We want a robot vacuum that maps the home, cleans it and empties itself into its own base. It's for households in Europe who are tired of emptying a tiny bin every day and don't want to keep buying bags. We sell only online and plan on 200,000 a year. Every set goes out by courier, and parcels get dropped. Returns in this category are mostly hair jams and robots that got lost, so owners should be able to clear hair without tools, and it has to find its way in the dark too.

The robot must get under furniture with 115 mm of room, pass between chair legs 400 mm apart, cross 10 mm door sills and never fall down the stairs. It should run two hours on a charge. The base stands against the wall under a shelf: at most 400 mm wide and 350 mm high, and no more than 550 mm from wall to the robot's nose when parked. It should hold a month of dirt; reckon on 20 ml a day. Robot and base together should stay under 7.5 kg. It plugs into a normal 230 V European socket and has to pass EN 60335. Plan for an hour's cleaning a day through a two-year guarantee.

It will sell at about 400 euros, so it has to leave the factory at no more than 120. The maker is an appliance moulder with a hand assembly line. They can't do two-shot moulding and have nobody to press in threaded inserts, so work with that.

---

**What has to fit under the sofa**

The robot has 115 mm of height, and navigation is the first claim on it. A camera would sit flush, but it is poor in the dark. A turning laser works at night and costs height. I put the deck at 82 mm, the beam at 91 mm and the top of the fixed cap at 102 mm. Four posts carry the cap, and each hides about 8 degrees of the view.

The body is round so that it can turn on the spot. The brushroll lies between the wheels, not ahead of them. Ahead of them it could be longer, but its dirt would have to cross the axle line to a rear bin. Here only about 29 mm separates roll and bin. The price is a 150 mm roll, so two side brushes sweep the edges. They reach 78 mm from pivots 102 mm off centre, which is 6 mm beyond the bumper. Battery and blower fill the front, partly under the main board.

**Getting dirt across to the base**

A port in the robot's floor would need a duct under it. A 16 mm passage with two 2 mm walls is 20 mm high, and the belly clears only 10 mm, so the robot would have to climb another 10 mm to dock. So the port is in the rear wall of the bin and the robot backs in. Two guides on the foot take up about 14 mm of error and leave 0.7 mm. A pleated silicone boot takes up the rest. The base's fan draws air in through the brush mouth, through the bin and out past a silicone flap.

The port is 52 x 16 mm, about 820 mm². If the fan moves 15 l/s, that is 0.015 / 0.00082 = 18 m/s. The trough behind the boot is 60 x 25 mm, so the air slows to 10 m/s there. If lint settles between the two bins, I expect it in that trough.

In the base, a screen and filters alone would be simpler, but the fine dust would load the filters all month. I lead the air through a coarse chamber with a slotted screen, then a small cyclone, then felt and foam. The coarse chamber is about 86 x 112 x 91 mm; less its corners and the screen, that leaves 0.8 l.

Stacking bin on filter on motor, at the heights they have here, would reach 143 + 59 + 128 + 25 = 355 mm with the top, over the limit. So the motor stands low on the left with its filter above it, and the bin sits beside the filter. The tower ends at 305 mm.

The fan motor is a 650 W universal type, not brushless. At an assumed 15 s a day it runs 730 x 15 s = 3 hours in two years, so brush wear doesn't justify the dearer motor.

**Keeping the wheels down**

Each 70 mm wheel sits on an arm that pivots 57.7 mm ahead of its axle and drops 57.7 x sin 27° = 26 mm. A spring of 13.6 N acts 27.3 mm above the pivot, which gives 13.6 x 27.3 / 57.7 = 6.4 N at the tyre. Driving adds 35 / 57.7 = 0.6 of the traction force. I estimate that the lighter wheel carries 8.8 N, so above about 4 N of traction that side can rise off its stop. At the 7 N asked below it will, and on carpet that stays open: the spring must weaken to (8.8 - 0.6 x 7) x 57.7 / 27.3 = 9.7 N, and the grip of a dropped wheel be tested with it. A spring above 8.8 x 57.7 / 27.3 = 18.6 N would lift the roll and the charging pads on plain floors too.

I ask 0.25 N m of each wheel, or 7 N at the tyre. A brushed 6 W motor at 5,200 rpm gives 11 mN m. Four spur stages of 63:1, at 90 per cent each, turn that into 0.45 N m and 0.3 m/s. Bought gearmotors would save design work, but this maker moulds gears for pennies, and the cost aim decides it. Acetal and nylon alternate. At the last mesh, 0.25 N m is 16 N, and the tooth root sees 16 / (4.5 x 0.8 x 0.3) = 15 MPa. At the 0.8 N m peak it is 47 MPa, close to what moist nylon bears, so the motor's current is limited to 0.7 A. The torque that this leaves must be measured, and the limit lowered if it comes near the peak.

The brush motor gives 12.7 mN m at 9,000 rpm. A toothed belt and one gear stage make 7.7:1, so about 84 mN m reaches the roll after losses, against 60 needed. The belt bridges the distance to a motor that lies over the chamber.

**Sills, stairs and knocks**

The bumper's keel hangs at 13.7 mm, so a 10 mm sill passes under it. A bevelled nose and two skids then lead it down to the caster, and sloped runners lift the brush guard.

Cliff sensors look down 35 mm ahead of the caster's roller. With the caster swung round, only 21 mm remain. Braking from 0.3 m/s at a quarter of a g, about what the load on the tyres allows, takes 18 mm. That is too close, so after reversing the controller must keep the robot to 0.1 m/s for its first 50 mm, while the caster swings back.

A 3.4 kg robot at 0.3 m/s carries 0.15 J. The bumper's springs take about 3 N x 4 mm = 0.012 J, so ribs behind the bumper pass a hard knock to the top frame.

**Making it 200,000 times a year**

At this volume nearly everything is injection moulded, mostly in ABS, with walls of about 2 to 2.5 mm and drafted faces. Windows under several snap hooks save slides. Plinth, lower housing, side cover and motor guard are ABS V0 and the motor shroud is PP V0, because they surround the mains parts. Since two-shot moulding is out, tyres, brush fins, rub strip and floor lip are separate TPE pieces that are stretched, taped or clamped on. Screws form their own threads in cored bosses, so there are no inserts. Axles and most hinge pins are cold headed, charging pads are bent from strip, and most seals are die-cut foam.

Motors, blower, range finder, battery, bearings, belts, switches and pleated filters are bought. The main board's sockets lie mostly along its edges, and the rear looms run back along the robot's sides. The speaker has its own plug series, so it can't go into a brush socket. So have the wheels: the rear looms' sockets, also with six pins, lie on the neighbouring board edges, and a swap would put motor current on the sensors' ground. The range finder turns without wires: a coil powers it and its data come by light.

Wheel arms, brush module, bumper and scanner are built aside. The chassis takes sensors and drives first, then arms, brush module, blower, bumper and board. The top has looped leads, so it can be plugged in while held 60 mm above, then screwed from below. For service, the battery is behind its own door, the brush guard unsnaps, and the base bin pulls out sideways and drops its door.

**Check against the brief**

- Under 115 mm: met, 102 mm.
- Between legs 400 mm apart: met, 348 mm wide and 350 mm long; the bristles sweep 360 mm.
- Base size: met, 345 mm wide, 305 mm high, and 492 mm from cord grip to nose, or about 520 mm with room for the cord to bend down behind it; the limits are 400, 350 and 550 mm.
- Mass: met, 6.4 kg for both, against 7.5 kg.
- Two hours: met on hard floors with a new battery, 52 Wh / 19 W = 2.7 h. Cells of 2.9 Ah, 43 Wh in all, would fall short once they had lost more than about an eighth of their capacity. So the pack has 3.5 Ah cells of the same size, which cost more: 14.8 x 3.5 = 52 Wh, and with a quarter lost 39 / 19 = 2.05 h, so close that it must be timed with an aged pack. Missed on carpet at full power: 52 Wh / 43 W = 1.2 h. Two hours there would take 86 Wh, 1.7 times the present pack: is 1.2 hours enough for you?
- A month of dirt: met by volume, 0.8 l against 0.6 l. But 0.6 l of loose dirt would bury more than half of the screen, so whether the air still gets through, and how well the bin empties, is to be tested.
- Finding its way in the dark: laser mapping needs no room light; to be tested in real rooms.
- 10 mm sills: to be tested.
- Stairs: to be tested. Reversing is the weak case, as the side sensors lead the axle by only 15 mm and braking from 0.3 m/s takes 18 mm. So the controller must limit reversing to 0.1 m/s, also for the wheel that runs backward in a turn; braking then takes 0.1² / (2 x 2.45) = 0.002 m. Docking and turning get slower, and the limit needs its own test.
- Hair without tools: met for the roll, whose guard unsnaps, and for the side brushes. Not shown for the caster: its roller's 3 mm pin must pull through a 2.6 mm throat in the nylon fork, and that force has yet to be worked out. If it is too much for fingers, the throat must be wider or its cheeks thinner. A screw in each side brush would need a screwdriver, so two sprung fingers in its hub snap into grooves on the drive's square peg. In moist nylon I estimate 2.8 N to bend a finger clear; slope and friction make that 2 x 2.8 x 1.5 = 8 N to pull the brush off. Whether this holds on carpet is to be tested. The brush also goes on a quarter turn off, where the peg has no grooves and friction alone holds it, with 2 x 2.8 x 0.2 = 1.1 N. So the peg needs grooves on all four faces; until then the owner must turn the brush until it clicks. Missed for the drive wheels, whose hubs are pressed on. Wheels that come off by hand would need new arms and housings: do you want them?
- Courier drops and EN 60335: to be tested. The slots before the mains motor are 3.8 mm wide to keep fingers out.
- Two years: to be tested. The brushes of the wheel, brushroll, side brush and scanner motors must all last 730 hours, the brushroll's at 9,000 rpm; a motor that falls short must give way to a brushless one.
- 230 V socket: met, with a CEE 7/17 plug.
- 120 euros: not costed. Brushed motors, own gears and a universal fan motor serve it.
- No two-shot moulding, no inserts: met.
- 200,000 a year: the processes suit it, but hand assembly, with about 130 screws a set, is not timed yet.

The model that follows has neither wheels that come off by hand nor a pack for two hours on carpet; both wait for your answer. It also lacks the weaker wheel springs, the grooves on the other two faces of the side brushes' pegs, which the gearmotor's supplier must add, and the two speed limits, which belong in the controller's software. The tests of the reversing limit and of the side brushes' hold come before its release, the first because a robot that falls downstairs can hurt someone.

design.py (build123d, millimetres) builds the pieces and their assembly, and ends with product, the parts list, where each made piece names the folder of its shop programs. Its other words: bodies: what moves as one, the first standing still; joins: how the copies of a body hold; joints: a tree, each at 0 in the pose drawn; stops: copies that meet at the end of a range; couples: gears, screws, belts and cables; followers: pushed along until they touch; rolls: how it runs on the floor; springs: their two ends; cables: drawn only; order: each copy with the way it comes from, and how far; show: about six seconds of the product at work; along: threaded on before the wire is fixed; bends: pressed aside as the other moves; limbs: a latch, tab or flap that bends as part of its piece; yearly: how many are made in a year; spec: the ratings, loads, sizes and flows of such a product; drives: what moves each axis. Part 1 of 5:

FILE: design.py
"""Self-emptying laser robot vacuum on its bagless base. The robot faces -y; the tower stands behind it."""

import functools
import math

from build123d import *


# Mouldings and screws
WALL, THIN, RIB = 2.5, 2, 1.5
DRAFT, SEAT_DRAFT, BOSS_DRAFT = 0.5, 0.6, 1
SIDES = (1, -1)
LARGE = dict(d=2.9, pilot=2.3, clear=3.3, boss=6, deep=8.5)
SMALL = dict(d=2.2, pilot=1.7, clear=2.5, boss=4.6, deep=5.5)
TINY = dict(d=1.9, pilot=1.5, clear=2.2, boss=4.4, deep=4.3)
PIN_SEAT = 1.97  # press fit for a 2 mm pin
LEAD_IN, PILOT_PLAY, PILOT_H = 0.4, 0.3, 1.5  # chamfer at a seat's mouth; a boss's play and depth in its collar
LATCH_PIN, CASTER_PIN, DOOR_PIN = (2, 67), (3, 21), (3, 84)  # diameter and length under the head
SINK_D, SINK_H = 5.5, 1.5  # head of the countersunk screw
CHASSIS_SPRUE, FOOT_SPRUE, PLINTH_SPRUE = (0, -40), (0, -30), (0, 10)
STUB_D, STUB_H = 8, 0.6  # room for a sprue's stub in the piece that covers it

# Robot body
UNDER, FLOOR, RIM, DECK = 12, 14.5, 70, 82
BODY_R, NOSE_R, NOSE_Y, SHOULDER_Y = 169.5, 158, 7, 2
SHOULDER_CORNER = 3
NOSE_WALL_TOP, NOSE_WALL_END, NOSE_RAMP = 22.5, -12, (4, 2)  # the ramp's run and rise
SKID_X, SKID_Y, SKID_LOW = 23.5, (-120, -112), 4
COVER_R, FRAME_R, FRAME_SEAT_R = 150.3, 153, 143
CEILING = DECK - WALL
BOSS_END = 70.5  # of the top cover's and the frame's bosses
COVER_SCREWS = [(s * x, y) for x, y in ((76, -111), (89, -30.5), (84, 82)) for s in SIDES]
FRAME_SCREWS = [(s * 124, 100) for s in SIDES]
VENT_Y, VENT_Z, VENT_PITCH, VENT_COUNT, VENT_LEAN = 30, 50, 7, 7, 60
BOTTOM_SCREWS = [(s * x, y) for x, y in ((93, -44), (42, -118)) for s in SIDES] + [(63, -104), (2, -55)]

# Deck panel, keys and turret
PANEL_R, PANEL_FRONT, PANEL_REAR, PANEL_T = 66.5, -81.5, 38, 1.5
PAN_TOP = DECK - PANEL_T
PAN_UNDER = PAN_TOP - THIN
KEY_R, KEY_BACK, KEY_HALF, KEY_BEVEL = 50, -106, 31.5, (2.4, 0.8)
KEYS = [(s * 11, -120) for s in SIDES]
LAMPS = [(x, -141) for x in (-11, 0, 11)]
KEY_SCREWS = [(s * 27, -97) for s in SIDES]
KEY_BOARD_SCREW = (24, -138)
KEY_EYE, KEY_BOARD_TOP, BOARD_T, TACT_H, KEY_SWING = 73.5, 71, 1.6, 2.5, 1.4
TURRET = (0, -22)
COLLAR_R, COLLAR_TOP, FLARE_R, FLARE_TOP = 45, 88, 63, 86.5
CAP_R, CAP_TOP_R, CAP_RIM, CAP_TOP = 50.5, 48, 95, 102
POST_R, POST_SIZE, POST_FLARE = 40.5, (7, 5.4), 2.5

# Bumper
BUMPER, BUMPER_R, BUMPER_FOOT, BUMPER_END, LIP_R = (0, -5), 174, 22.5, -8, 156
BUMPER_TOP, BUMPER_CORNER = (86, 81.5), 4  # at the nose and at the ends
BUMPER_INNER_R, BUMPER_FACE_R, BUMPER_TRAVEL = 168.3, 172.3, 4
WINDOW_R, WINDOW_SEAT_R, WINDOW_LOW, WINDOW_HIGH, WINDOW_END = 171.7, 170.2, 41, 71, -16
STRIP_LOW, STRIP_HIGH, STRIP_SEAT_R = 27.5, 35.5, 171
SKIRT_UNDER, SKIRT_TOP, SKIRT_SEAT = 14.7, 17, 71.5
SKIRT_KEEL, SKIRT_EDGE = (160.5, 13.7), (171.4, 19.5)  # radius and height at each end of the skirt's bevel
SKIRT_SCREW_R, SKIRT_SCREW_ANGLES = 162.8, (-72, -35, 0, 35, 72)
TONGUE_POSTS, TONGUE_POST_TOP = [(s * 38, -133) for s in SIDES], 23.8
STRIKER_Y, BUMPER_SPRING_X, BUMPER_SPRING_Z, BUMPER_SPRING_LENGTH = -137, 52, 22, 18
BUFFER_X, SHOE_Y, FIN_Y, BUMPER_PLAY = (-70, -30, 30, 70), (-42, -28), (-24, -21), 0.3
BUMP_SWITCH, SWITCH_SIZE, SWITCH_HOLES, SWITCH_STAND, SWITCH_STROKE, PLUNGER_X = (66, -129.25), (12.8, 6.5, 5.8), 6.5, 3, 1, 2.5

# Wheel modules
WHEEL_X, WHEEL_R, WHEEL_W, HUB_R = 115, 35, 20, 29
CASE_X, CASE_FLOOR, CASE_RIM, CASE_LID, CASE_R = 126, 2.4, 12.3, 14.7, (18.8, 16.5)  # radii at the axle and at the pivot
WHEEL_STAGES = [(0.5, 12, 26), (0.5, 12, 34), (0.6, 12, 41), (0.8, 13, 39)]  # module, pinion, wheel
GEAR_Y = [-sum(m * (a + b) / 2 for m, a, b in WHEEL_STAGES[k:]) for k in range(5)]  # motor, three pins, axle
GEAR_PINS = [(y, 0) for y in GEAR_Y[1:4]]
PIVOT_Y, ARM_DROP = GEAR_Y[0], 27  # the pivot is ahead of the axle, so that driving presses the tyre down
GEAR_INNER, GEAR_OUTER, GEAR_SHIFT, AXLE_GEAR_W = (2.7, 6.7), (8, 12), 0.3, 4.5
GEAR_W = GEAR_INNER[1] - GEAR_INNER[0]
CLUSTER_W = GEAR_OUTER[1] - GEAR_INNER[0]
AXLE_R, AXLE_LENGTH, AXLE_HEAD, AXLE_TIP_R, AXLE_STEP = 2.98, 29, (4.4, -1.8), 2.65, 19.1
WHEEL_MOTOR_LENGTH = 31
CASE_SCREWS = [(-46, 12.3), (-46, -12.3), (CASE_R[0] + 1.3, 0)]
SLEEVE_D, JOURNAL_D, NOSE_LENGTH, BUSH_SEAT = 28.6, 10, 9, 8.99
POST_HALF, POST_T, POST_EYE, POST_LEAN = 4.5, 3, 28, 13
STRIKER_R, STRIKER_AHEAD = (24.5, 29.5), 2  # the fin on the post that works the drop switch
PIN_FLOOR, GEAR_PIN_LENGTH, TYRE_KEYS = 0.6, 14, 12
WHEEL_SHAFT, BRUSH_SHAFT = (2, 0.5), (2.3, 0.85)  # diameter, and from the axis to the flat
FLAT_START = 2  # from the motor's face
GEAR_GATE_R, AXLE_GATE_R, PULLEY_GATE_R, GATE_RELIEF = 2.8, 5.3, 2.4, 0.4  # where the gears are fed, and the room for the stub
WELL_X, WELL_Y, WELL_CORNER, TYRE_HOOD_X, HOUSING_TOP = (103, 142.5), (-76, 38), 4, 126.5, 75
HOUSING_ROOF = WHEEL_R + CASE_R[0] + 0.5 + THIN
HOUSING_SCREWS, HOUSING_EAR = [(120, -83), (150, -5), (118, 45.5)], WHEEL_R + PILOT_H + THIN
SPRING_X, SPRING_HOOK_Y, WHEEL_SPRING_LENGTH = CASE_X + CASE_RIM - POST_T / 2, 27, 84
DROP_SWITCH, DROP_STROKE = (124.5, -48.7), 2  # pressed 1.6 in the last three degrees of the drop
WHEEL_MOTOR_SCREWS = [(PIVOT_Y, s * 8.5) for s in SIDES]  # 370 can: 2 x M3 on 17

# Caster, side brushes, battery, blower and sensors
CASTER, TRAIL, ROLLER_R, ROLLER_W, CASTER_ROOF, SOCKET_TOP = (0, -114), 7, 11, 16, 31, 43
FORK_WEB, FORK_THROAT = 26, 2.6
STEM_R, STEM_HEAD, STEM_GROOVE = 2, (3.5, -1.4), SOCKET_TOP + 0.2 - FORK_WEB
STEM_LENGTH, GROOVE_R, GROOVE_W = STEM_GROOVE + 2.8, 1.6, 0.65  # groove for a DIN 6799 clip, size 3.2
SIDE_BRUSH, SIDE_BRUSH_TURN, SIDE_BRUSH_REACH, SIDE_DRIVE_TURN = (102, -93), 150, 78, 180
BRUSH_HUB_Z, TUFT_ROOT, TUFT_DIP, PEG, PEG_Z = (5, 9.6), (20, 7.3), 15, 5, (8.7, 13.2)
PEG_CATCH, PEG_BARB = 11.6, 0.25  # where the side brush's fingers snap into the peg, and how far
SIDE_DRIVE_EARS, SIDE_DRIVE_SEAT, SIDE_MOTOR_OFFSET = [(13, s * 17) for s in SIDES], 23, 18
BATTERY, BATTERY_SIZE, BATTERY_ROOF = (-47, -72), (38, 70, 38), 51.5  # four 18650 cells, two by two
PLUG_POCKET, CONNECTOR, CONNECTOR_SCREW, CONNECTOR_SEAT = (-80, -60, -62, -39.5), (-73, -56), (-63, -56), 58.5
DOOR_SCREWS = [(BATTERY[0] + s * 29, BATTERY[1]) for s in SIDES]
BLOWER, BLOWER_R, BLOWER_LOW, BLOWER_HIGH = (40, -68), 36, 18, 47.9
BLOWER_EAR_R, BLOWER_EAR_ANGLES, BLOWER_SEAT = 42.5, (0, 140, 262), 24
CLIFF_SENSORS = [(s * 13, -142, 90 - 90 * s) for s in SIDES] + [(s * 156, 15, 90) for s in SIDES]  # 35 ahead of the caster's roller, and 40 outside the tyres
CLIFF_EAR, CLIFF_SEAT, CLIFF_FACE, CLIFF_OPENING = 12, 23, 13.5, (14.4, 6.4)
PAD, PAD_SIZE, PAD_T, PAD_FACE, PAD_SEAT, PAD_PITCH = (84, 118), (16, 18), 0.5, 11.2, 22.5, 32
RECEIVER_ANGLE, RECEIVER_SQUINT, RECEIVER_W, RECEIVER_H = 29, 45, 10, 8  # so each eye looks 16 degrees inward
GUIDE_SLOT = 60  # half the opening under the bin, which the base's guides enter
SPEAKER, SPEAKER_SIZE = (90, -4), (15, 24, 5)
STRIP_SENSOR = (-10, -52)
MAIN_BOARD_Z, MAIN_BOARD_R, MAIN_BOARD_BACK, MAIN_BOARD_HALF = 57, 146, -78, 104
MAIN_BOARD_SCREWS = [(s * x, y) for x, y in ((26, -130), (63, -118)) for s in SIDES] + [(-15, -85)]

# Brushroll and its drive
ROLL_Y, ROLL_Z, ROLL_R, ROLL_HALF, CORE_R = 2, 20.5, 21.4, 75, 12  # the fins bend 0.9 on a hard floor
FIN_COUNT, FIN_TWIST = 4, 40
FIN_START = (360 / FIN_COUNT - FIN_TWIST) / 2
ROLL_PEG, PEG_LAND = 6.4, 2.5
HOOD_R, HOOD_HALF, THROAT_HALF, THROAT_TOP, THROAT_END = 24.5, 78.5, 52, 38, 49
CHAMBER_SCREWS = [(s * x, y) for x, y in ((66, -28), (70, 32)) for s in SIDES]
CHAMBER_SEAT = 22.5
GUARD_UNDER, GUARD_HALF, GUARD_Y, GUARD_MOUTH, GUARD_RIM = 10, 77, (-33, 56), 20.5, 5.5
GUARD_RUNNERS = (-60, -40, -12, 12, 40, 60)
GUARD_HOOKS = [(s * x, y, way) for x, y, way in ((25, -25.5, -1), (59, 40, 1)) for s in SIDES]
HOOK_W, HOOK_T, HOOK_BARB, HOOK_LEDGE, HOOK_RELEASE = 8, 1.6, 0.6, 23, 40
COMB_SCREWS = [(x, 29) for x in (-42, 0, 42)]
COMB_Z, COMB_REACH = (7, 9), 17  # the teeth stand 0.9 inside the fins' path
BRUSH_STAGE, BELT_PITCH, BELT_TEETH, BELT_CENTRES, DRIVE_LEAN = (0.6, 14, 36), 2, (12, 36), 25.9, 14
DRIVE_X, DRIVE_RIM, DRIVE_GEARS, DRIVE_BELT = -HOOD_HALF, -95.5, (-85, -88.6), (-89.8, -94.2)
DRIVE_SCREWS = [(-17, 44), (30, 43), (21, 24)]
DUCT_LOW, DUCT_HIGH, DUCT_MOUTH = 50, 64, (-30, 40)
DUCT_SCREWS = [(-37, 42), (47, 42), (-4, -72)]
GASKET_T, BAY_GASKET_T, PORT_GASKET_T, GASKET_SQUEEZE = 3, 4, 5, 0.9

# Laser scanner
SCANNER_UNDER, SCANNER_R, SCANNER_LUG_R, SCANNER_BEARING = 69, 41, 52, 72
SCANNER_MOTOR_R, SCANNER_MOTOR_ANGLE, SCANNER_BELT_Z, CORD_D = 58, 225, 75.3, 1.8
DRUM_R, TABLE_TOP, BEAM_Z, HEAD_TOP = 32, 81, 91, 97.5
HEAD_RIM, HEAD_SCREW_R, EYE_X = 76.8, 27, 12
PULLEY_ROOT, PULLEY_RIM, PULLEY_BORE, PULLEY_W, PULLEY_GROOVE = 10.8, 14, 2.05, 4.4, 2
COIL_SCREW = (7, 26)
VANE_R, VANE_COUNT, VANE_W, INDEX_W = 23, 15, 5, 2

# Robot's bin and its latch
BIN_HALF, BIN_FRONT, BIN_BACK, BIN_UNDER, BIN_TOP, TRAY_Z = 68, 52, 166, 14.7, 67.5, 41
SEAL_INSET, SEAL_H = 0.8, 4  # the foam seals' free edge, from the bin's outline at its floor, and their height
LID_TOP = BIN_TOP + THIN
PORT_HALF, PORT_Z, FLAP_STUDS = 26, (20, 36), [(x, 39) for x in (-18, 0, 18)]
FILTER_SIZE, FILTER_Y, FILTER_CORNER = (104, 64, 11), 102, 2.4
LATCH_TOP, LATCH_FRONT, LATCH_HALVES = 86, 143, (27.5, 36)
LATCH_PIVOT, LATCH_SPRING_Y, LATCH_TONGUE, LATCH_CATCH_Y, LATCH_SWING = (161, 77), 151, 73.5, 138, 8

# Base; its pieces are built about the middle of the tower
TOWER_Y, TOWER_HALF, TOWER_CORNER = 238, (171.5, 62.5), 28
FOOT_TOP, PLINTH_TOP, BAND_LOW, BAND_HIGH, SKIN_TOP, TOWER_TOP = 15, 56, 143, 151, 280, 305
PLINTH_FLOOR, BASE_CEILING = FOOT_TOP + WALL, BAND_LOW - WALL
SHELL_INSET, SHELL_DECK, TOP_SEAM = 0.5, (281, 283.5), 2
FOOT_FRONT, FOOT_HALF, FOOT_CORNERS, FOOT_LOW, FOOT_RIM, DISH_R = -146, 172.5, (45, 30), 6.5, 1, 177
GUIDE_X, GUIDE_Y, GUIDE_TOP = (45, GUIDE_SLOT - 0.7), (-138, -100, -72), 14
BAND_PITCH = 2.8
SKIN_LEFT, SKIN_CORNER, SKIN_END = 85, 24, 4
SIGHT_X, SIGHT_Z, SIGHT_W = 114.5, (170, 259.5), 19
SCOOP_X, SCOOP_W, SCOOP_FLOOR, BUTTON_X, BUTTON_D = (42, 150), 44, 300, 128, 32
GRILLE_HALF, GRILLE_Z, GRILLE_PITCH, GRIP_Y, GRIP_Z, GRIP_W = 34, (15.3, 140.5), 4, 12, (80, 119), 28
CORNER_FLUTES = 3
PLINTH_SCREWS = [(x, s * y) for x, y in ((-148, 42), (135, 46)) for s in SIDES]
SHELL_SCREWS, SHELL_SEAT = [(x, s * y) for x, y in ((-150, 18), (-10, 49)) for s in SIDES], 241
BAND_SCREWS = [(156, s * 44) for s in SIDES]
FOOT_SCREWS = [(-152, 20), (160, -20), (-10, 48), (95, -48), (-45, -51), (105, 48)]
RUBBER_FEET = [(s * x, y) for x, y in ((118, -128), (118, 25)) for s in SIDES]
TOP_SCREWS = [(x, s * 40) for x in (22, 140) for s in SIDES]
CONTACT_T, CONTACT_W, CONTACT_SCREW_Y, CONTACT_SEAT, MOUND_TOP = 0.3, 8, -98, 3.6, 10.2
CONTACT_RISE, CONTACT_BEND = 55, 1.5
MOTOR, MOTOR_Z, SHROUD_R, CHANNEL_Y, CHANNEL_FLOOR, MOUTH = (-80, 0), (27, 133), 54.5, (-32, 8), 60, (128, 169, 30.8)
INLET_HALF, INLET_Z, INLET_TOP, RISER, RISER_R, RISER_TOP = 30.5, (18.8, 41.5), 44.5, (49, 32), 19.5, 147.8
EXHAUST_FILTER, EXHAUST_FILTER_X, MOTOR_LEAD = (56, 78), (148, 160), (-14, -12)
MOTOR_GUARD_X, MOTOR_GUARD_T, MOTOR_GUARD_SLOT = 144.1, 3, 3.8
INLET_SCREWS = [(39, -36), (-16, -8), (62, 2), (23, 42)]
BOOT_FLANGE, BOOT_WALL = 1.5, 1.1
INLET_FRONT = -TOWER_HALF[1] + WALL + BOOT_FLANGE
SHROUD_TOP, GRILLE_HOOK_Z = BASE_CEILING - GASKET_T + GASKET_SQUEEZE, (72, 128)
SUPPLY, SUPPLY_HOLES, SUPPLY_SEAT = (114, 0), (62, 48), 26
BEACON_SCREWS, BEACON_SEAT, BEACON_HALF, BEACON_TOP = [(s * 21, -41) for s in SIDES], 56, 20, 68
BEACON_LAMPS, BEACON_FRONT, BEACON_SLIT, BEACON_HOOD_H = [(-4.2, -46), (0, -39), (4.2, -46)], -58, 1.6, 3.4
CORD_X, CORD_Z, PLUG_D, PLUG_LENGTH = 88, 51, 36.5, 45
FILTER_BOX, FILTER_FLOOR, NECK_R = (-130, 17.5, 40), 222, 24
NECK_LOW, FILTER_TOP = BAND_LOW + GASKET_T - GASKET_SQUEEZE, SHELL_DECK[0] - GASKET_T + GASKET_SQUEEZE
FELT_T, FOAM_T = 3, 10
CUP_LEFT, CUP_INSET, CUP_LOW, CUP_PLATE, CUP_TOP, CUP_WALL_X = 20, 3.5, 156, 248, 275.5, 78
CUP_RIM = CUP_TOP - GASKET_T + GASKET_SQUEEZE
LID_HOOKS = [(-1, -44, 8), (-1, 44, 8), (1, 20.5, 26)]  # which end of the cup, where and how wide; the wide one is the finger grip
LID_CATCH_Z, LID_LEDGE, LID_PEGS = 265, 0.8, [(32, -46), (150, 32)]
CYCLONE, CONE_LENGTH, SCREEN, DROP_HOLE = (50, -22), 72, (122, -16), (112, 32)
SCROLL_X, SCROLL_Y, SCROLL_DEEP = (4, 24.5), (-31.5, -9), 22  # the cyclone's inlet, from its axis
OUTLET_Y, OUTLET_Z = (-32, -12), (253, 275)
DOOR_PIVOT, DOOR_UNDER, DOOR_EAR_Y, CATCH_Y, CATCH_Z = (15, 159), 151.3, 40, (15, 30), 169
CATCH_LEDGE = 1.3
DOOR_EARS = [s * DOOR_EAR_Y for s in SIDES]
DOOR_TOP = DOOR_UNDER + WALL
ROCKER_PIVOT, ROCKER_RIM, PAWL_X, ROCKER_SWING = (94, 289), 288.75, 60, 6

# Coil springs: wire, outside diameter, fitted length over the coils
BUMPER_SPRING, WHEEL_SPRING = (0.5, 7, BUMPER_SPRING_LENGTH), (0.9, 7.5, WHEEL_SPRING_LENGTH)
LATCH_SPRING, ROCKER_SPRING = (0.5, 5, LATCH_TOP - THIN - LID_TOP), (0.5, 5, SCOOP_FLOOR - SHELL_DECK[1])


def polar(r, angle, about=(0, 0)):
    return about[0] + r * math.cos(math.radians(angle)), about[1] + r * math.sin(math.radians(angle))


def beside(spot, offset, turn=0):
    """The place at this offset from a spot, in a frame that is turned."""
    return polar(offset[1], turn + 90, polar(offset[0], turn, spot))


def lean(height, draft=DRAFT):
    """How far a drafted wall moves over this height."""
    return height * math.tan(math.radians(draft))


SKIRT_SCREWS = [polar(SKIRT_SCREW_R, a - 90, BUMPER) for a in SKIRT_SCREW_ANGLES]
POSTS = [(*polar(POST_R, a), a) for a in range(0, 360, 90)]
SCANNER_LUGS = [polar(SCANNER_LUG_R, a) for a in range(0, 360, 90)]
HEAD_BOSSES = [polar(HEAD_SCREW_R, a) for a in (90, 210, 330)]
SCANNER_MOTOR = polar(SCANNER_MOTOR_R, SCANNER_MOTOR_ANGLE)
SCANNER_MOTOR_SCREWS = [polar(s * 8, SCANNER_MOTOR_ANGLE + 90, SCANNER_MOTOR) for s in SIDES]  # 300 can: 2 x M2 on 16
BLOWER_EARS = [polar(BLOWER_EAR_R, a, BLOWER) for a in BLOWER_EAR_ANGLES]
SIDE_DRIVES = [(s * SIDE_BRUSH[0], SIDE_BRUSH[1], 90 - s * (90 - SIDE_DRIVE_TURN)) for s in SIDES]
SIDE_DRIVE_SCREWS = [beside(d[:2], ear, d[2]) for d in SIDE_DRIVES for ear in SIDE_DRIVE_EARS]
CLIFF_SCREWS = [beside((x, y), (CLIFF_EAR, 0), turn) for x, y, turn in CLIFF_SENSORS]
PAD_SCREWS = [(s * PAD[0], PAD[1] + end * PAD_PITCH / 2) for end in SIDES for s in SIDES]
ROLL = (ROLL_Y, ROLL_Z)
IDLER = polar(BRUSH_STAGE[0] * (BRUSH_STAGE[1] + BRUSH_STAGE[2]) / 2, 90 - DRIVE_LEAN, ROLL)
BRUSH_MOTOR = polar(BELT_CENTRES, 90 - DRIVE_LEAN, IDLER)
BRUSH_MOTOR_SCREWS = [polar(s * 8, -DRIVE_LEAN, BRUSH_MOTOR) for s in SIDES]  # 385 can: 2 x M2.5 on 16
SUPPLY_SCREWS = [(SUPPLY[0] + s * SUPPLY_HOLES[0] / 2, SUPPLY[1] + t * SUPPLY_HOLES[1] / 2) for s in SIDES for t in SIDES]
CONTACT_SCREWS = [(s * PAD[0], CONTACT_SCREW_Y) for s in SIDES]
RECEIVERS = [(*polar(BODY_R + lean(RIM - UNDER, 1) - WALL / 2, 90 - s * RECEIVER_ANGLE), -s * RECEIVER_ANGLE) for s in SIDES]
TOP_INSET = SHELL_INSET + lean(TOWER_TOP - BAND_HIGH) + THIN

# Sockets at the boards' edges: the middle of each mouth and the way it faces
HANDS = [("left", 1, 1), ("right", 2, -1)]  # the robot's own left and right, the copy's number, the side in x
SOCKETS = {
    **{name: (x, MAIN_BOARD_BACK, 90) for name, x in (("right wheel", -94), ("battery", -73), ("brush motor", -59), ("scanner motor", -24), ("scanner", -4), ("strip sensor", 7.5), ("blower", 70), ("speaker", 80.5), ("left wheel", 94))},
    **{f"{hand} rear": (s * MAIN_BOARD_HALF, -94.5, 90 - 90 * s) for hand, _, s in HANDS},
    **{f"{hand} {name}": (*polar(MAIN_BOARD_R, s * a - 90), s * a - 90) for name, a in (("front cliff", 8), ("bump", 19), ("side brush", 41.5)) for hand, _, s in HANDS},
    "bumper": (0, -MAIN_BOARD_R, -90),
}
KEY_SOCKET = (-48, -122)  # upright
KEY_BOARD_SOCKET, BEACON_SOCKETS = (-32, -135, 180), [(48, -41.5, 0), (48, -51.5, 0)]


# Sketches. Across x they read (y, z), across y (x, z).
def rect(x0, x1, y0, y1, corner=0):
    with BuildSketch() as s:
        with Locations(((x0 + x1) / 2, (y0 + y1) / 2)):
            RectangleRounded(abs(x1 - x0), abs(y1 - y0), corner) if corner else Rectangle(abs(x1 - x0), abs(y1 - y0))
    return s.sketch


def tiles(width, depth, *spots, corner=0):
    """A rectangle about each spot, (x, y) or (x, y, turn)."""
    with BuildSketch() as s:
        with Locations(*[Location(p[:2], p[2] if len(p) > 2 else 0) for p in spots or [(0, 0)]]):
            RectangleRounded(width, depth, corner) if corner else Rectangle(width, depth)
    return s.sketch


def discs(d, *spots):
    with BuildSketch() as s:
        with Locations(*[p[:2] for p in spots or [(0, 0)]]):
            Circle(d / 2)
    return s.sketch


def ring(outer_d, inner_d, *spots):
    return discs(outer_d, *spots) - discs(inner_d, *spots)


def outline(*points):
    """A polygon; a point with a third number has its corner rounded."""
    flat = [p[:2] for p in points]
    area = sum(a[0] * b[1] - a[1] * b[0] for a, b in zip(flat, flat[1:] + flat[:1]))
    with BuildSketch() as s:
        Polygon(*(flat if area > 0 else flat[::-1]), align=None)
        for p in points:
            if len(p) > 2:
                fillet(s.vertices().sort_by_distance((p[0], p[1], 0))[0], p[2])
    return s.sketch


def wrapped(*circles):
    """The outline of a band pulled round circles (x, y, radius), listed anticlockwise."""
    pairs = list(zip(circles, circles[1:] + circles[:1]))
    ways = [math.degrees(math.atan2(b[1] - a[1], b[0] - a[0]) - math.acos((a[2] - b[2]) / math.dist(a[:2], b[:2]))) for a, b in pairs]
    with BuildSketch() as s:
        with BuildLine():
            for k, (a, b) in enumerate(pairs):
                middle = ways[k - 1] + (ways[k] - ways[k - 1]) % 360 / 2
                ThreePointArc(polar(a[2], ways[k - 1], a), polar(a[2], middle, a), polar(a[2], ways[k], a))
                Line(polar(a[2], ways[k], a), polar(b[2], ways[k], b))
        make_face()
    return s.sketch


def oblong(d, a, b):
    return wrapped((*a, d / 2), (*b, d / 2))


def gear_teeth(module, count, shift, turn=0):
    """Involute teeth of 20 degrees, with backlash for mouldings; one tooth points along turn."""
    pitch, alpha = module * count / 2, math.radians(20)
    base, tip, root = pitch * math.cos(alpha), pitch + module * (1 + shift), pitch - module * (1.25 - shift)
    involute = lambda r: math.tan(math.acos(base / r)) - math.acos(base / r)
    half = lambda r: math.degrees((math.pi / 2 + 2 * shift * math.tan(alpha) - 0.12) / count + involute(pitch) - involute(max(r, base)))
    radii = (root, (root + tip) / 2, tip)
    with BuildSketch() as s:
        with BuildLine():
            edges = []
            for k in range(count):
                a = turn + 360 * k / count
                up, down = ([Vector(polar(r, a + way * half(r))) for r in radii] for way in (-1, 1))
                edges += [Edge.make_three_point_arc(*up), Edge.make_line(up[2], down[2]), Edge.make_three_point_arc(*down[::-1]), Edge.make_line(down[0], polar(root, a + 360 / count - half(root)))]
            add(edges)
        make_face()
    return s.sketch


def pulley_teeth(count):
    """GT2 pulley: round grooves at 2 mm pitch."""
    outside = count * BELT_PITCH / math.pi / 2 - 0.25
    with BuildSketch() as s:
        Circle(outside)
        with PolarLocations(outside - 0.15, count):
            Circle(0.6, mode=Mode.SUBTRACT)
    return s.sketch


# Features
ACROSS = {"x": (Plane.YZ, 1), "y": (Plane.XZ, -1), "z": (Plane.XY, 1)}


def prism(sketch, start, end, draft=0, along="z"):
    """The sketch, extruded from start to end; on the way its sides lean in by draft, or out if that is negative. Of a list of sketches, what they share."""
    if isinstance(sketch, list):
        return functools.reduce(lambda a, b: a & b, [prism(s, start, end, draft, along) for s in sketch])
    plane, sign = ACROSS[along]
    plane, way = plane.offset(sign * start), plane.z_dir * sign * (end - start)
    solids = [Solid.extrude(plane * face, way) for face in sketch.faces()]
    if draft:
        neutral = Plane(plane.origin, z_dir=way)
        solids = [s.draft([f for f in s.faces() if abs(f.normal_at().dot(plane.z_dir)) < 0.5], neutral, draft) for s in solids]
    return Part(solids)


def turned(profile, at=(0, 0), along="z"):
    """A profile of (radius, height), revolved about an upright axis or one along x."""
    solid = Solid.revolve((Plane.XZ * outline(*profile)).face(), 360, Axis.Z)
    return Part([solid.moved(ACROSS[along][0].location * Pos(*at))])


def pad(sketch, start, end, draft=0, along="z"):
    add(prism(sketch, start, end, draft, along))


def pocket(sketch, start, end, draft=0, along="z"):
    add(prism(sketch, start, end, draft, along), mode=Mode.SUBTRACT)


def trim(sketch, start, end, draft=0, along="z"):
    add(prism(sketch, start, end, draft, along), mode=Mode.INTERSECT)


def toward(start, end, distance):
    return start + math.copysign(distance, end - start)


def bosses(spots, root, tip, screw=LARGE, deep=None, along="z"):
    """Screw bosses, and their pilot holes, cored from the tip."""
    return [prism(discs(screw["boss"], *spots), tip, root, -DRAFT, along)], [prism(discs(screw["pilot"], *spots), tip, toward(tip, root, deep or screw["deep"]), DRAFT, along)]


def back_bosses(spots, back, wall):
    """Bosses behind a floor, for screws that come from below it."""
    return [prism(discs(LARGE["boss"], *spots), back + wall, back + LARGE["deep"] + RIB, DRAFT)], [prism(discs(LARGE["pilot"], *spots), back, back + LARGE["deep"], DRAFT)]


def pillars(spots, back, tip):
    """Tall screw bosses, cored from the back of the wall that they stand on."""
    return [prism(discs(7, *spots), tip, toward(back, tip, 1), -DRAFT)], [prism(discs(LARGE["pilot"], *spots), tip, toward(tip, back, LARGE["deep"]), DRAFT), prism(discs(4, *spots), toward(tip, back, LARGE["deep"] + RIB), back, -DRAFT)]


def wells(spots, back, tip, bore=6.4):
    """Hollow posts: a screw goes down each from the back of the wall and holds a boss against its tip."""
    seat = toward(tip, back, THIN)
    return [prism(discs(bore + 2 * RIB, *spots), tip, toward(back, tip, 1), -DRAFT)], [prism(discs(bore, *spots), seat, back, -DRAFT), prism(discs(LARGE["clear"], *spots), tip, seat)]


def raise_up(*features):
    """Adds bosses, pillars and wells to the piece, then cores their holes."""
    add([solid for solids, _ in features for solid in solids])
    add([hole for _, holes in features for hole in holes], mode=Mode.SUBTRACT)


def lead_ins(d, spots, face, way, along="z", size=LEAD_IN):
    """Chamfers the mouths of holes that run in from this face, up or down the axis."""
    deep = face + way * (size + 0.2)
    add([turned([(0, face), (d / 2 + size, face), (d / 2 - 0.2, deep), (0, deep)], at, along) for at in spots], mode=Mode.SUBTRACT)


def collars(spots, tip, outer, boss=LARGE["boss"]):
    """Pilots on the tips of wells: each centres the boss that is lowered onto it."""
    pad(ring(outer, boss + PILOT_PLAY, *spots), tip, tip + PILOT_H)
    lead_ins(boss + PILOT_PLAY, spots, tip + PILOT_H, -1, size=0.7)


def countersinks(spots, face, thickness):
    """Holes for countersunk screws that come from below."""
    clear = LARGE["clear"] / 2
    add([turned([(0, face), (SINK_D / 2, face), (SINK_D / 2, face + 0.2), (clear, face + 0.2 + SINK_D / 2 - clear), (clear, face + thickness), (0, face + thickness)], at) for at in spots], mode=Mode.SUBTRACT)


# Robot: outer pieces
def body(inset, low, high, draft, nose_r=NOSE_R, nose_y=NOSE_Y, rear_r=BODY_R):
    """A smaller nose, round which the bumper moves, and the full circle behind the shoulders."""
    return prism([discs(2 * (rear_r - inset)), rect(-200, 200, SHOULDER_Y + inset, 200)], low, high, draft) + prism(discs(2 * (nose_r - inset), (0, nose_y)), low, high, draft)


def shoulder_edges(part):
    """The two upright edges where the body's full circle ends."""
    return [e for e in part.edges() if abs(e.center().X) > BODY_R - 2 and abs(e.center().Y - SHOULDER_Y) < 2 and e.bounding_box().size.Z > 5]


def panel_plan(grow=0):
    return oblong(2 * (PANEL_R + grow), (0, PANEL_FRONT), (0, PANEL_REAR))


def key_sector(grow=0):
    """The front end of the panel, which lens and keys share."""
    half, back = KEY_HALF + grow * 0.4, KEY_BACK + grow
    return outline((half, back, 12 + grow), (-half, back, 12 + grow), (-half - 60, back - 60), (half + 60, back - 60))


def key_plan(grow=0):
    return [key_sector(grow), discs(2 * (KEY_R + grow), (0, PANEL_FRONT))]


def latch_plan(grow=0):
    (front, rear), y = LATCH_HALVES, LATCH_FRONT - grow
    wide = front + (rear - front) * 1.5 + grow
    return outline((front + grow, y, 3 + grow), (wide, LATCH_FRONT + 39), (-wide, LATCH_FRONT + 39), (-front - grow, y, 3 + grow))


def make_top_frame():
    with BuildPart() as frame:
        add(body(0, RIM, DECK, 3, FRAME_R, 0, BODY_R + 1))
        fillet(shoulder_edges(frame), SHOULDER_CORNER)
        fillet(frame.edges().group_by(Axis.Z)[-1].filter_by(lambda e: e.center().Y > 0), 0.8)
        add(body(WALL, RIM, CEILING, 3, FRAME_R, 0, BODY_R + 1), mode=Mode.SUBTRACT)
        pad(ring(2 * FRAME_R - 2, 2 * FRAME_SEAT_R), CEILING, CEILING - WALL)
        pocket(discs(2 * COVER_R + 1.2), CEILING, DECK)
        pocket(latch_plan(1), DECK, RIM, -DRAFT)
        raise_up(bosses(FRAME_SCREWS, CEILING, BOSS_END))
    return frame.part


def post_root():
    """A flared cheek on the collar; two of them locate a post of the turret's cap, and take a knock off its screw."""
    face, top = POST_SIZE[1] / 2 + 0.1, COLLAR_TOP + POST_FLARE
    back, toe = face + 0.8, face + 0.8 + POST_FLARE
    section = outline((face, COLLAR_TOP - 1), (toe, COLLAR_TOP - 1), (toe, COLLAR_TOP), (back, COLLAR_TOP, POST_FLARE - 0.1), (back, top), (face + 0.2, top))
    return prism(section, -POST_FLARE, POST_FLARE, along="x")


def make_top_cover():
    with BuildSketch() as ribs:
        for r in (100, 136):
            add(ring(2 * r + RIB, 2 * r - RIB))
        with PolarLocations(101, 12, start_angle=15):
            Rectangle(70, RIB)
        add(panel_plan(1), mode=Mode.SUBTRACT)
        add(rect(-20, 20, 120, 150), mode=Mode.SUBTRACT)
        add(rect(-45, 45, -150, -120), mode=Mode.SUBTRACT)
        add(discs(5, *COVER_SCREWS), mode=Mode.SUBTRACT)
    with BuildPart() as cover:
        pad(discs(2 * COVER_R), CEILING, DECK)
        pad(panel_plan(THIN) & discs(2 * FRAME_SEAT_R - 1), CEILING, PAN_UNDER)
        pad(ribs.sketch, CEILING, CEILING - WALL)
        pocket(panel_plan(0.2), PAN_TOP, DECK)
        add(turned([(COLLAR_R, PAN_UNDER), (COLLAR_R - 0.2, COLLAR_TOP, 0.8), (0, COLLAR_TOP), (0, PAN_UNDER)], TURRET))
        pocket(discs(2 * (COLLAR_R - 1.8), TURRET), PAN_UNDER, COLLAR_TOP - THIN, BOSS_DRAFT)
        pocket(discs(74, TURRET) + discs(SMALL["clear"], *[beside(TURRET, p) for p in POSTS]), COLLAR_TOP - THIN, COLLAR_TOP)
        for x, y, turn in POSTS:
            add([Pos(*beside(TURRET, (x, y))) * Rot(0, 0, turn + half_turn) * post_root() for half_turn in (0, 180)])
        pocket((key_plan(0.1)[0] & key_plan(0.1)[1]) + discs(5, *LAMPS) + latch_plan(1), PAN_UNDER, DECK)
        raise_up(bosses(COVER_SCREWS, CEILING, BOSS_END),
                 bosses([beside(TURRET, p) for p in SCANNER_LUGS], PAN_UNDER, SCANNER_UNDER + THIN, SMALL, 7),
                 bosses(KEY_SCREWS, PAN_UNDER, KEY_EYE, SMALL, 6),
                 bosses([KEY_BOARD_SCREW], PAN_UNDER + 1, KEY_BOARD_TOP, SMALL, 8.4))
        pad(rect(-14, 14, LATCH_CATCH_Y, LATCH_CATCH_Y + THIN), CEILING, CEILING - 3)  # the bin's catch
    return cover.part


def flare(drop):
    """The panel's swelling round the turret; drop lowers it to give the underside."""
    with BuildSketch(Plane.XZ) as section:
        with BuildLine():
            TangentArc((FLARE_R, DECK - drop), (COLLAR_R + 1, FLARE_TOP - drop), tangent=(-1, 0.05))
            Polyline((COLLAR_R + 1, FLARE_TOP - drop), (0, FLARE_TOP - drop), (0, PAN_TOP - drop), (FLARE_R, PAN_TOP - drop), (FLARE_R, DECK - drop))
        make_face()
    return Solid.revolve(section.sketch.face(), 360, Axis.Z).moved(Pos(*TURRET))


def make_deck_panel():
    with BuildPart() as panel:
        pad(panel_plan() - key_sector(0.2), PAN_TOP, DECK)
        add(flare(0))
        add(flare(PANEL_T), mode=Mode.SUBTRACT)
        pocket(discs(2 * COLLAR_R + 0.4, TURRET), PAN_TOP, COLLAR_TOP)
    return panel.part


def make_indicator_lens():
    with BuildPart() as lens:
        pad((panel_plan() & key_sector()) - discs(2 * KEY_R + 0.2, (0, PANEL_FRONT)), PAN_TOP, DECK)
    return lens.part


def make_key_pad():
    arm_low = KEY_EYE - 1
    with BuildPart() as keys:
        pad(key_plan(-0.4), DECK, arm_low, -1)
        pocket(key_plan(-0.4 - RIB), PAN_TOP, arm_low, -1)
        pocket(rect(-0.4, 0.4, -124.5, -113.5), DECK - 0.3, DECK)  # the groove between the two keys
        add(turned([(KEY_R - KEY_BEVEL[0], DECK), (KEY_R, DECK), (KEY_R, DECK - KEY_BEVEL[1])], (0, PANEL_FRONT)), mode=Mode.SUBTRACT)
        pad(discs(2.4, *KEYS), KEY_BOARD_TOP + TACT_H + 0.05, PAN_TOP, -BOSS_DRAFT)  # stems on the switches
        for x, y in KEY_SCREWS:  # springy arms
            pad(outline((x / 5 - 1.5, KEY_BACK - 1), (x / 5 + 1.5, KEY_BACK - 1), (x / 5 + 1.5, y), (x / 5 - 1.5, y)) + rect(x / 5, x, y - 1.5, y + 1.5) + discs(3, (x / 5, y)), arm_low, KEY_EYE)
        pad(discs(6, *KEY_SCREWS), KEY_BOARD_TOP, KEY_EYE)
        pocket(discs(SMALL["clear"], *KEY_SCREWS), KEY_BOARD_TOP, KEY_EYE)
    return keys.part


def make_turret_cap():
    with BuildPart() as cap:
        add(turned([(0, CAP_TOP), (CAP_TOP_R, CAP_TOP, 0.8), (CAP_R - 0.03, CAP_RIM + 1.2), (CAP_R, CAP_RIM), (CAP_R - 2.2, CAP_RIM), (CAP_TOP_R - 1.4, CAP_TOP - THIN), (0, CAP_TOP - THIN)]))
        pocket(ring(2 * CAP_TOP_R - 4, 2 * CAP_TOP_R - 5.2), CAP_TOP - 0.3, CAP_TOP)
        pad(tiles(*POST_SIZE, *POSTS, corner=2), COLLAR_TOP, CAP_TOP - THIN, -DRAFT)
        pocket(discs(SMALL["pilot"], *POSTS), COLLAR_TOP, CAP_TOP - THIN, DRAFT)
    return cap.part


def ahead_of(y):
    return rect(-200, 200, -200, y)


def window_body(grow):
    """The window's room in the bumper: a band with bevelled edges and round ends."""
    low, high = WINDOW_LOW - grow, WINDOW_HIGH + grow
    band = turned([(WINDOW_SEAT_R, low + 0.8), (BUMPER_R + 1, low - 1.6), (BUMPER_R + 1, high + 1.6), (WINDOW_SEAT_R, high - 0.8)], BUMPER)
    return band & prism(rect(-220, WINDOW_END + grow, low - 2, high + 2, 11), -200, 200, along="x")


def strip_groove():
    return turned([(STRIP_SEAT_R, STRIP_LOW + 0.6), (BUMPER_R + 1, STRIP_LOW - 0.6), (BUMPER_R + 1, STRIP_HIGH + 0.6), (STRIP_SEAT_R, STRIP_HIGH - 0.6)], BUMPER)


def under_lip(drop, ended=False):
    """All that lies under the bumper's top, which falls from the nose to the ends and rounds off there."""
    (nose, ends), front = BUMPER_TOP, BUMPER[1] - BUMPER_R - 1
    high = ends + (nose - ends) * BUMPER_END / front - drop
    back = [(BUMPER_END - lean(high - BUMPER_FOOT), high, BUMPER_CORNER), (BUMPER_END + lean(BUMPER_FOOT), 0)] if ended else [(0, ends - drop), (0, 0)]
    return prism(outline((front, 0), (front, nose - drop), *back), -200, 200, along="x")


def make_bumper():
    top = BUMPER_TOP[0] + 1
    profile = [(0, top), (169.8, top), (171.5, 77), (173.2, 74), (BUMPER_FACE_R, WINDOW_HIGH + 1), (BUMPER_FACE_R, STRIP_HIGH), (172.9, STRIP_LOW - 1.5), (172, BUMPER_FOOT), (0, BUMPER_FOOT)]
    with BuildPart() as bumper:
        add(turned(profile, BUMPER) & under_lip(0, ended=True))
        add(prism(discs(2 * BUMPER_INNER_R + 1, BUMPER), BUMPER_FOOT, top, DRAFT) & under_lip(WALL), mode=Mode.SUBTRACT)
        pocket(discs(2 * LIP_R), RIM, top)
        add([window_body(0.1), strip_groove()], mode=Mode.SUBTRACT)
        pocket(tiles(62, 18, *[(x, 55) for x in (-108, -36, 36, 108)], corner=3), -70, -BUMPER_R - 10, along="y")  # openings for the sensors
        for x in BUFFER_X:  # ribs that take a knock to the top frame, just past the end of the travel
            end = -math.sqrt(FRAME_R ** 2 - (abs(x) - RIB / 2) ** 2) - BUMPER_TRAVEL
            add(prism([rect(x - RIB / 2, x + RIB / 2, -200, end), discs(2 * BUMPER_INNER_R + 1, BUMPER)], RIM + 2, top, -DRAFT) & under_lip(1))
        stems, pilots = bosses(SKIRT_SCREWS, top, SKIRT_SEAT)
        raise_up(([stems[0] & under_lip(1)], pilots))
    return bumper.part


def make_bumper_window():
    with BuildPart() as window:
        add(window_body(0))
        trim(discs(2 * WINDOW_R, BUMPER), 0, DECK)
    return window.part


def make_rub_strip():
    with BuildPart() as strip:
        add(turned([(STRIP_SEAT_R, STRIP_LOW + 0.6), (BUMPER_FACE_R + 0.7, STRIP_LOW), (BUMPER_R, STRIP_LOW + 0.6), (BUMPER_R, STRIP_HIGH - 0.9), (BUMPER_FACE_R + 0.7, STRIP_HIGH), (STRIP_SEAT_R, STRIP_HIGH - 0.6)], BUMPER))
        trim(ahead_of(BUMPER_END - 0.5), 0, DECK)
    return strip.part

def make_bumper_skirt():
    """Its keel hangs lower than the top of the chassis' ramp, so a sill either works the bumper or slides under the nose."""
    (keel_r, keel), (edge_r, edge) = SKIRT_KEEL, SKIRT_EDGE
    with BuildPart() as skirt:
        add(turned([(0, SKIRT_UNDER), (keel_r - 3.5, SKIRT_UNDER), (keel_r - 2, keel), (edge_r - 0.2, keel), (edge_r + 0.2, BUMPER_FOOT), (169, BUMPER_FOOT), (168.7, edge + 1), (keel_r + 1.5, SKIRT_TOP), (0, SKIRT_TOP)], BUMPER))
        pocket(discs(321, (0, 4)) - discs(11.5, *SKIRT_SCREWS), keel, SKIRT_TOP)
        for s in SIDES:  # room for the wheel wells' corners
            pocket(Pos(0, -BUMPER_TRAVEL) * well_plan(s, WALL + 0.8), keel, BUMPER_FOOT, -DRAFT)
        trim(ahead_of(BUMPER_END), BUMPER_FOOT, keel, DRAFT)
        for (x, y), s in zip(TONGUE_POSTS, SIDES):  # slotted tongues, spring seats and strikers
            pad(outline((x - s * 7, -158), (x - s * 7, y + 7, 3), (x + s * 7, y + 7, 3), (x + s * 7, STRIKER_Y), (s * 73, STRIKER_Y), (s * 73, -144)), SKIRT_UNDER, SKIRT_TOP)
            pad(oblong(10.4, (x, y), (x, y - BUMPER_TRAVEL)), SKIRT_TOP, TONGUE_POST_TOP - 0.3, DRAFT)
            pocket(oblong(6.5, (x, y - 0.15), (x, y - BUMPER_TRAVEL + 0.15)), SKIRT_UNDER, TONGUE_POST_TOP, DRAFT)
            pad(rect(x + s * 8, s * 72, STRIKER_Y - THIN, STRIKER_Y), SKIRT_TOP, 27, DRAFT)
            pad(tiles(3, 3, (s * BUMPER_SPRING_X, BUMPER_SPRING_Z)), STRIKER_Y - 1, STRIKER_Y + 3, along="y")
        low, high = NOSE_WALL_TOP + BUMPER_PLAY, RIM - BUMPER_PLAY
        shoe = [(149, low), (157.5, low), (157.7, SKIRT_UNDER), (160.3, SKIRT_UNDER), (160, low + WALL), (149.1, low + WALL)]
        fin = [(149.5, high - 3), (158.6, high - 18), (159, SKIRT_UNDER), (166, SKIRT_UNDER), (165, high), (149.6, high)]
        for s in SIDES:  # each end slides between the chassis' wall and the top frame
            pocket(rect(s * 150, s * 157.7, SHOE_Y[0] - 0.3, SHOE_Y[1] + 0.3) + rect(s * 150, s * 159, FIN_Y[0] - 0.3, FIN_Y[1] + 0.3), keel, SKIRT_TOP)
            for section, span in ((shoe, SHOE_Y), (fin, FIN_Y)):
                add(prism(outline(*[(s * x, z) for x, z in section]), -60, 0, along="y") & prism(rect(-200, 200, *span), SKIRT_UNDER, RIM, DRAFT))
        raise_up(wells(SKIRT_SCREWS, keel, SKIRT_SEAT, 6.2))
        add(turned([SKIRT_KEEL, (2 * edge_r - keel_r, keel), (2 * edge_r - keel_r, 2 * edge - keel)], BUMPER), mode=Mode.SUBTRACT)
    return skirt.part


def well_plan(side, grow=0):
    return rect(side * (WELL_X[0] - grow), side * (WELL_X[1] + grow), WELL_Y[0] - grow, WELL_Y[1] + grow, WELL_CORNER + grow)


def saddles(side):
    """The wheel arm's two bearings, half in the chassis and half in the housing."""
    pocket(discs(SLEEVE_D + 0.3, (PIVOT_Y, WHEEL_R)), side * (WELL_X[0] - 4), side * (WELL_X[0] + 1), along="x")
    pocket(discs(JOURNAL_D + 0.3, (PIVOT_Y, WHEEL_R)), side * (WELL_X[1] - 1), side * (WELL_X[1] + 4), along="x")


def switch_holes(spot, side=1):
    """A microswitch's two holes: the inner one takes a screw, the outer one a peg."""
    return [(spot[0] + s * side * SWITCH_HOLES / 2, spot[1] + 1.5) for s in (-1, 1)]


def switch_stand(spot, side, wall, way):
    screw, peg = switch_holes(spot, side)
    seat = wall + way * SWITCH_STAND
    pad(discs(3, peg), seat, wall, -DRAFT)
    pad(discs(TINY["d"], peg), seat, seat + way * 3, DRAFT)
    raise_up(bosses([screw], wall, seat, TINY))


def vents():
    with BuildSketch() as s:
        with Locations(*[(VENT_Y + k * VENT_PITCH, VENT_Z) for k in range(VENT_COUNT)]):
            SlotOverall(28, 3, rotation=VENT_LEAN)
    return s.sketch


def plug_pocket(grow=0):
    """Beside the battery: room for its lead and plug."""
    x0, x1, y0, y1 = PLUG_POCKET
    return rect(x0 - grow, x1, y0 - grow, y1 + grow, 1 + grow)


def nose_ramp(r, under, slope):
    """What is cut away under the nose, from this radius outward, so that it rides up a sill."""
    return turned([(r, under), (r + 8, under), (r + 8, under + 8 * slope)], (0, NOSE_Y))


def make_chassis():
    """Only the rear wall and its vents are seen from outside."""
    outer = body(0, UNDER, RIM, -1)
    bay = BIN_HALF + 0.3
    battery = lambda grow: tiles(BATTERY_SIZE[0] + 2 * grow, BATTERY_SIZE[1] + 2 * grow, BATTERY, corner=1 + grow)
    with BuildPart() as chassis:
        add(outer)
        fillet(shoulder_edges(chassis), SHOULDER_CORNER)
        add(body(WALL, FLOOR, RIM, -1), mode=Mode.SUBTRACT)
        add(nose_ramp(NOSE_R - NOSE_RAMP[0], UNDER, NOSE_RAMP[1] / NOSE_RAMP[0]) & prism(ahead_of(WELL_Y[0] - 6), UNDER, RIM, DRAFT), mode=Mode.SUBTRACT)
        pocket(ahead_of(NOSE_WALL_END), NOSE_WALL_TOP, RIM, -1)
        pocket(rect(29, 77, -160, -124) + rect(-77, -29, -160, -124), FLOOR, NOSE_WALL_TOP, -1)
        pocket(tiles(RECEIVER_W, 8, *RECEIVERS), RIM - RECEIVER_H, RIM, -DRAFT)
        for s in SIDES:
            pocket(vents(), s * 140, s * 175, along="x")
        # Bay for the bin
        add(prism(rect(bay, bay + 3, 44, 175) + rect(-bay - 3, -bay, 44, 175), FLOOR, RIM, DRAFT) & outer)
        pocket(rect(-bay, bay, BIN_FRONT, 180), FLOOR, RIM, -DRAFT)
        # Wheel wells
        for s in SIDES:
            pocket(well_plan(s, 1) + rect(s * 140, s * 160, WELL_Y[0], SHOE_Y[0] - 1), FLOOR, NOSE_WALL_TOP, -1)  # the well takes the place of the nose's wall
            pad(well_plan(s, WALL + 0.4), UNDER, FLOOR)
            pad(well_plan(s, WALL) - well_plan(s), WHEEL_R, FLOOR, -DRAFT)
            pocket(well_plan(s, -0.3), UNDER, FLOOR)
            saddles(s)
        # Battery bay and caster socket
        pad(battery(1.2 + WALL), FLOOR, BATTERY_ROOF + WALL, DRAFT)
        pad(plug_pocket(WALL), FLOOR, BATTERY_ROOF + WALL, DRAFT)
        pocket(battery(1.2), UNDER, BATTERY_ROOF, DRAFT)
        pocket(plug_pocket(), UNDER, BATTERY_ROOF, DRAFT)
        pocket(tiles(10.4, 8.4, CONNECTOR), BATTERY_ROOF, BATTERY_ROOF + WALL)
        pad(discs(49, CASTER), FLOOR, CASTER_ROOF + WALL, 1)
        pad(discs(8.5, CASTER), CASTER_ROOF + WALL, SOCKET_TOP, 1)
        pocket(discs(44, CASTER), UNDER, CASTER_ROOF, 1)
        pocket(discs(4.2, CASTER), CASTER_ROOF, SOCKET_TOP)
        lead_ins(4.2, [CASTER], CASTER_ROOF, 1)
        # Openings in the floor
        with BuildSketch(mode=Mode.PRIVATE) as openings:
            add(rect(-GUIDE_SLOT, GUIDE_SLOT, 96, 180, 8))
            add(rect(-ROLL_HALF - 1, ROLL_HALF + 1.5, ROLL_Y - HOOD_R + THIN, ROLL_Y + HOOD_R - THIN))
            add(rect(-THROAT_HALF + THIN, THROAT_HALF - THIN, ROLL_Y, THROAT_END - 2))
            add(rect(DRIVE_RIM - 2.5, -ROLL_HALF, ROLL_Y - 14, ROLL_Y + 17) + rect(ROLL_HALF, HOOD_HALF + 0.5, ROLL_Y - 8, ROLL_Y + 8))
            add(discs(20, *SIDE_DRIVES))
            add(tiles(*CLIFF_OPENING, *CLIFF_SENSORS, corner=1))
            add(tiles(PAD_SIZE[0] + 0.6, PAD_SIZE[1] + 1, *[(s * PAD[0], PAD[1]) for s in SIDES], corner=0.3))
            add(tiles(HOOK_W + 1, HOOK_T + 1.6, *[(x, y - way * 0.6) for x, y, way in GUARD_HOOKS]))
            add(discs(2, *[beside(SPEAKER, (0, 4 * k)) for k in range(-2, 3)]))
        pocket(openings.sketch, UNDER, FLOOR)
        pad(tiles(HOOK_W + 2, THIN, *[(x, y + way * (HOOK_T + THIN + 0.4) / 2) for x, y, way in GUARD_HOOKS]), HOOK_LEDGE, FLOOR, -DRAFT)
        pad(rect(THIN + 0.3 - THROAT_HALF, THROAT_HALF - THIN - 0.3, THROAT_END - 1.7, THROAT_END), FLOOR, PORT_Z[0] - 1, DRAFT)  # sill behind the bin's gasket
        # The bumper's posts, spring seats and switches
        pad(discs(6.2, *TONGUE_POSTS), FLOOR, TONGUE_POST_TOP, DRAFT)
        pocket(discs(LARGE["pilot"], *TONGUE_POSTS), TONGUE_POST_TOP, TONGUE_POST_TOP - 10, DRAFT)
        seat = STRIKER_Y + BUMPER_SPRING_LENGTH
        for s in SIDES:
            x = s * BUMPER_SPRING_X
            pad(rect(x - 5.3, x + 5.3, seat - 8, seat + RIB) - rect(x - 3.8, x + 3.8, seat - 9, seat), 27, FLOOR, -DRAFT)
            switch_stand((s * BUMP_SWITCH[0], BUMP_SWITCH[1]), s, FLOOR, 1)
        pad(tiles(14, RIB, *COVER_SCREWS[:2]), MAIN_BOARD_Z, FLOOR, -DRAFT)  # rests for the main board
        pad(tiles(8, RIB, (BATTERY[0], MAIN_BOARD_BACK - 4)), MAIN_BOARD_Z, BATTERY_ROOF + WALL)
        raise_up(bosses([(s * x, y) for x, y in HOUSING_SCREWS for s in SIDES], FLOOR, WHEEL_R + PILOT_H, deep=19),
                 bosses(CHAMBER_SCREWS + PAD_SCREWS, FLOOR, CHAMBER_SEAT, deep=9.5),
                 bosses(SIDE_DRIVE_SCREWS + CLIFF_SCREWS, FLOOR, CLIFF_SEAT),
                 bosses(BLOWER_EARS, FLOOR, BLOWER_SEAT, deep=9.5),
                 bosses([STRIP_SENSOR], FLOOR, FLOOR + 5, SMALL, 6),
                 bosses([CONNECTOR_SCREW], BATTERY_ROOF + WALL, CONNECTOR_SEAT, SMALL),
                 back_bosses(BOTTOM_SCREWS + DOOR_SCREWS, UNDER, WALL),
                 pillars(MAIN_BOARD_SCREWS, UNDER, MAIN_BOARD_Z),
                 pillars(DUCT_SCREWS[2:], UNDER, DUCT_LOW),
                 wells(COVER_SCREWS + FRAME_SCREWS, UNDER, BOSS_END))
        collars(COVER_SCREWS[2:4] + FRAME_SCREWS, BOSS_END, 9.2)
    return chassis.part


def door_plan(grow=0):
    over_plug = rect(PLUG_POCKET[0] - WALL - grow, BATTERY[0], DOOR_SCREWS[0][1] - 4, PLUG_POCKET[3] + 1.5 + grow, 3 + grow)
    return tiles(BATTERY_SIZE[0] + 6 + 2 * grow, BATTERY_SIZE[1] + 5 + 2 * grow, BATTERY, corner=4 + grow) + oblong(11 + 2 * grow, *DOOR_SCREWS) + over_plug


def make_bottom_cover():
    """Its bevelled rim and two skids carry the chassis' ramp down to the caster's roller."""
    rim, (toe, heel) = NOSE_R - NOSE_RAMP[0] - 0.5, SKID_Y
    start = NOSE_Y - math.sqrt((rim - 1) ** 2 - (SKID_X + 1) ** 2)
    skid = outline((start, UNDER - 0.5), (start, UNDER - 0.9), (toe, SKID_LOW, 10), (heel, SKID_LOW, 5), (heel + 9, GUARD_UNDER + 0.5), (heel + 9, UNDER - 0.5))
    with BuildSketch() as plan:
        add(discs(2 * rim, (0, NOSE_Y)) & rect(-SIDE_BRUSH[0], SIDE_BRUSH[0], -200, GUARD_Y[0] - 0.5))
        eyes = tiles(CLIFF_OPENING[0], 2 * CLIFF_OPENING[1], *[(x, y - CLIFF_OPENING[1] / 2) for x, y, _ in CLIFF_SENSORS[:2]], corner=1)
        for opening in (door_plan(0.3), tiles(BATTERY_SIZE[0] + 6.6, 20, (BATTERY[0], GUARD_Y[0])), discs(44, CASTER), discs(21, *SIDE_DRIVES), eyes, discs(8, *COVER_SCREWS)):
            add(opening, mode=Mode.SUBTRACT)
    with BuildPart() as cover:
        pad(plan.sketch, GUARD_UNDER, UNDER)
        add(nose_ramp(rim - 4, GUARD_UNDER, 0.3), mode=Mode.SUBTRACT)
        for s in SIDES:
            add(prism(skid, s * (SKID_X - 2), s * (SKID_X + 2), along="x") & prism(tiles(1.8, 100, (s * SKID_X, toe)), SKID_LOW, UNDER, -1))
        countersinks(BOTTOM_SCREWS, GUARD_UNDER, THIN)
        pocket(discs(STUB_D, CHASSIS_SPRUE), UNDER - STUB_H, UNDER)
    return cover.part


def make_battery_door():
    with BuildPart() as door:
        pad(door_plan(), GUARD_UNDER, UNDER)
        countersinks(DOOR_SCREWS, GUARD_UNDER, THIN)
    return door.part


def make_bin_latch():
    y, z = LATCH_PIVOT
    with BuildPart() as latch:
        pad([latch_plan(), discs(2 * BODY_R + 2)], LATCH_TONGUE, LATCH_TOP, 1)
        fillet(latch.edges().group_by(Axis.Z)[-1], 1)
        pocket([latch_plan(-THIN), discs(2 * BODY_R - 2)], LATCH_TONGUE, LATCH_TOP - THIN, 1)
        pad([ring(2 * BODY_R + 2, 2 * BODY_R - 2), rect(-22, 22, 0, 200)], LATCH_TONGUE, LID_TOP, DRAFT)  # heel, which rests on the lid
        hook = [(LATCH_FRONT + 1, LATCH_TONGUE), (LATCH_CATCH_Y - 5, LATCH_TONGUE), (LATCH_CATCH_Y - 5, LATCH_TONGUE + 1.2), (LATCH_CATCH_Y - 1.2, CEILING - 1.2), (LATCH_CATCH_Y - 0.2, CEILING - 1.2), (LATCH_CATCH_Y - 0.2, LATCH_TONGUE + THIN), (LATCH_FRONT + 1, LATCH_TONGUE + THIN)]
        add(prism(outline(*hook), -13, 13, along="x") & prism(rect(-12, 12, 120, 160), LATCH_TONGUE, DECK, 1))
        pad(discs(3.4, (0, LATCH_SPRING_Y)), LATCH_TOP - THIN, LATCH_TOP - 5, 3)
        pocket(discs(2.2, (y, z)), -40, 40, along="x")
    return latch.part
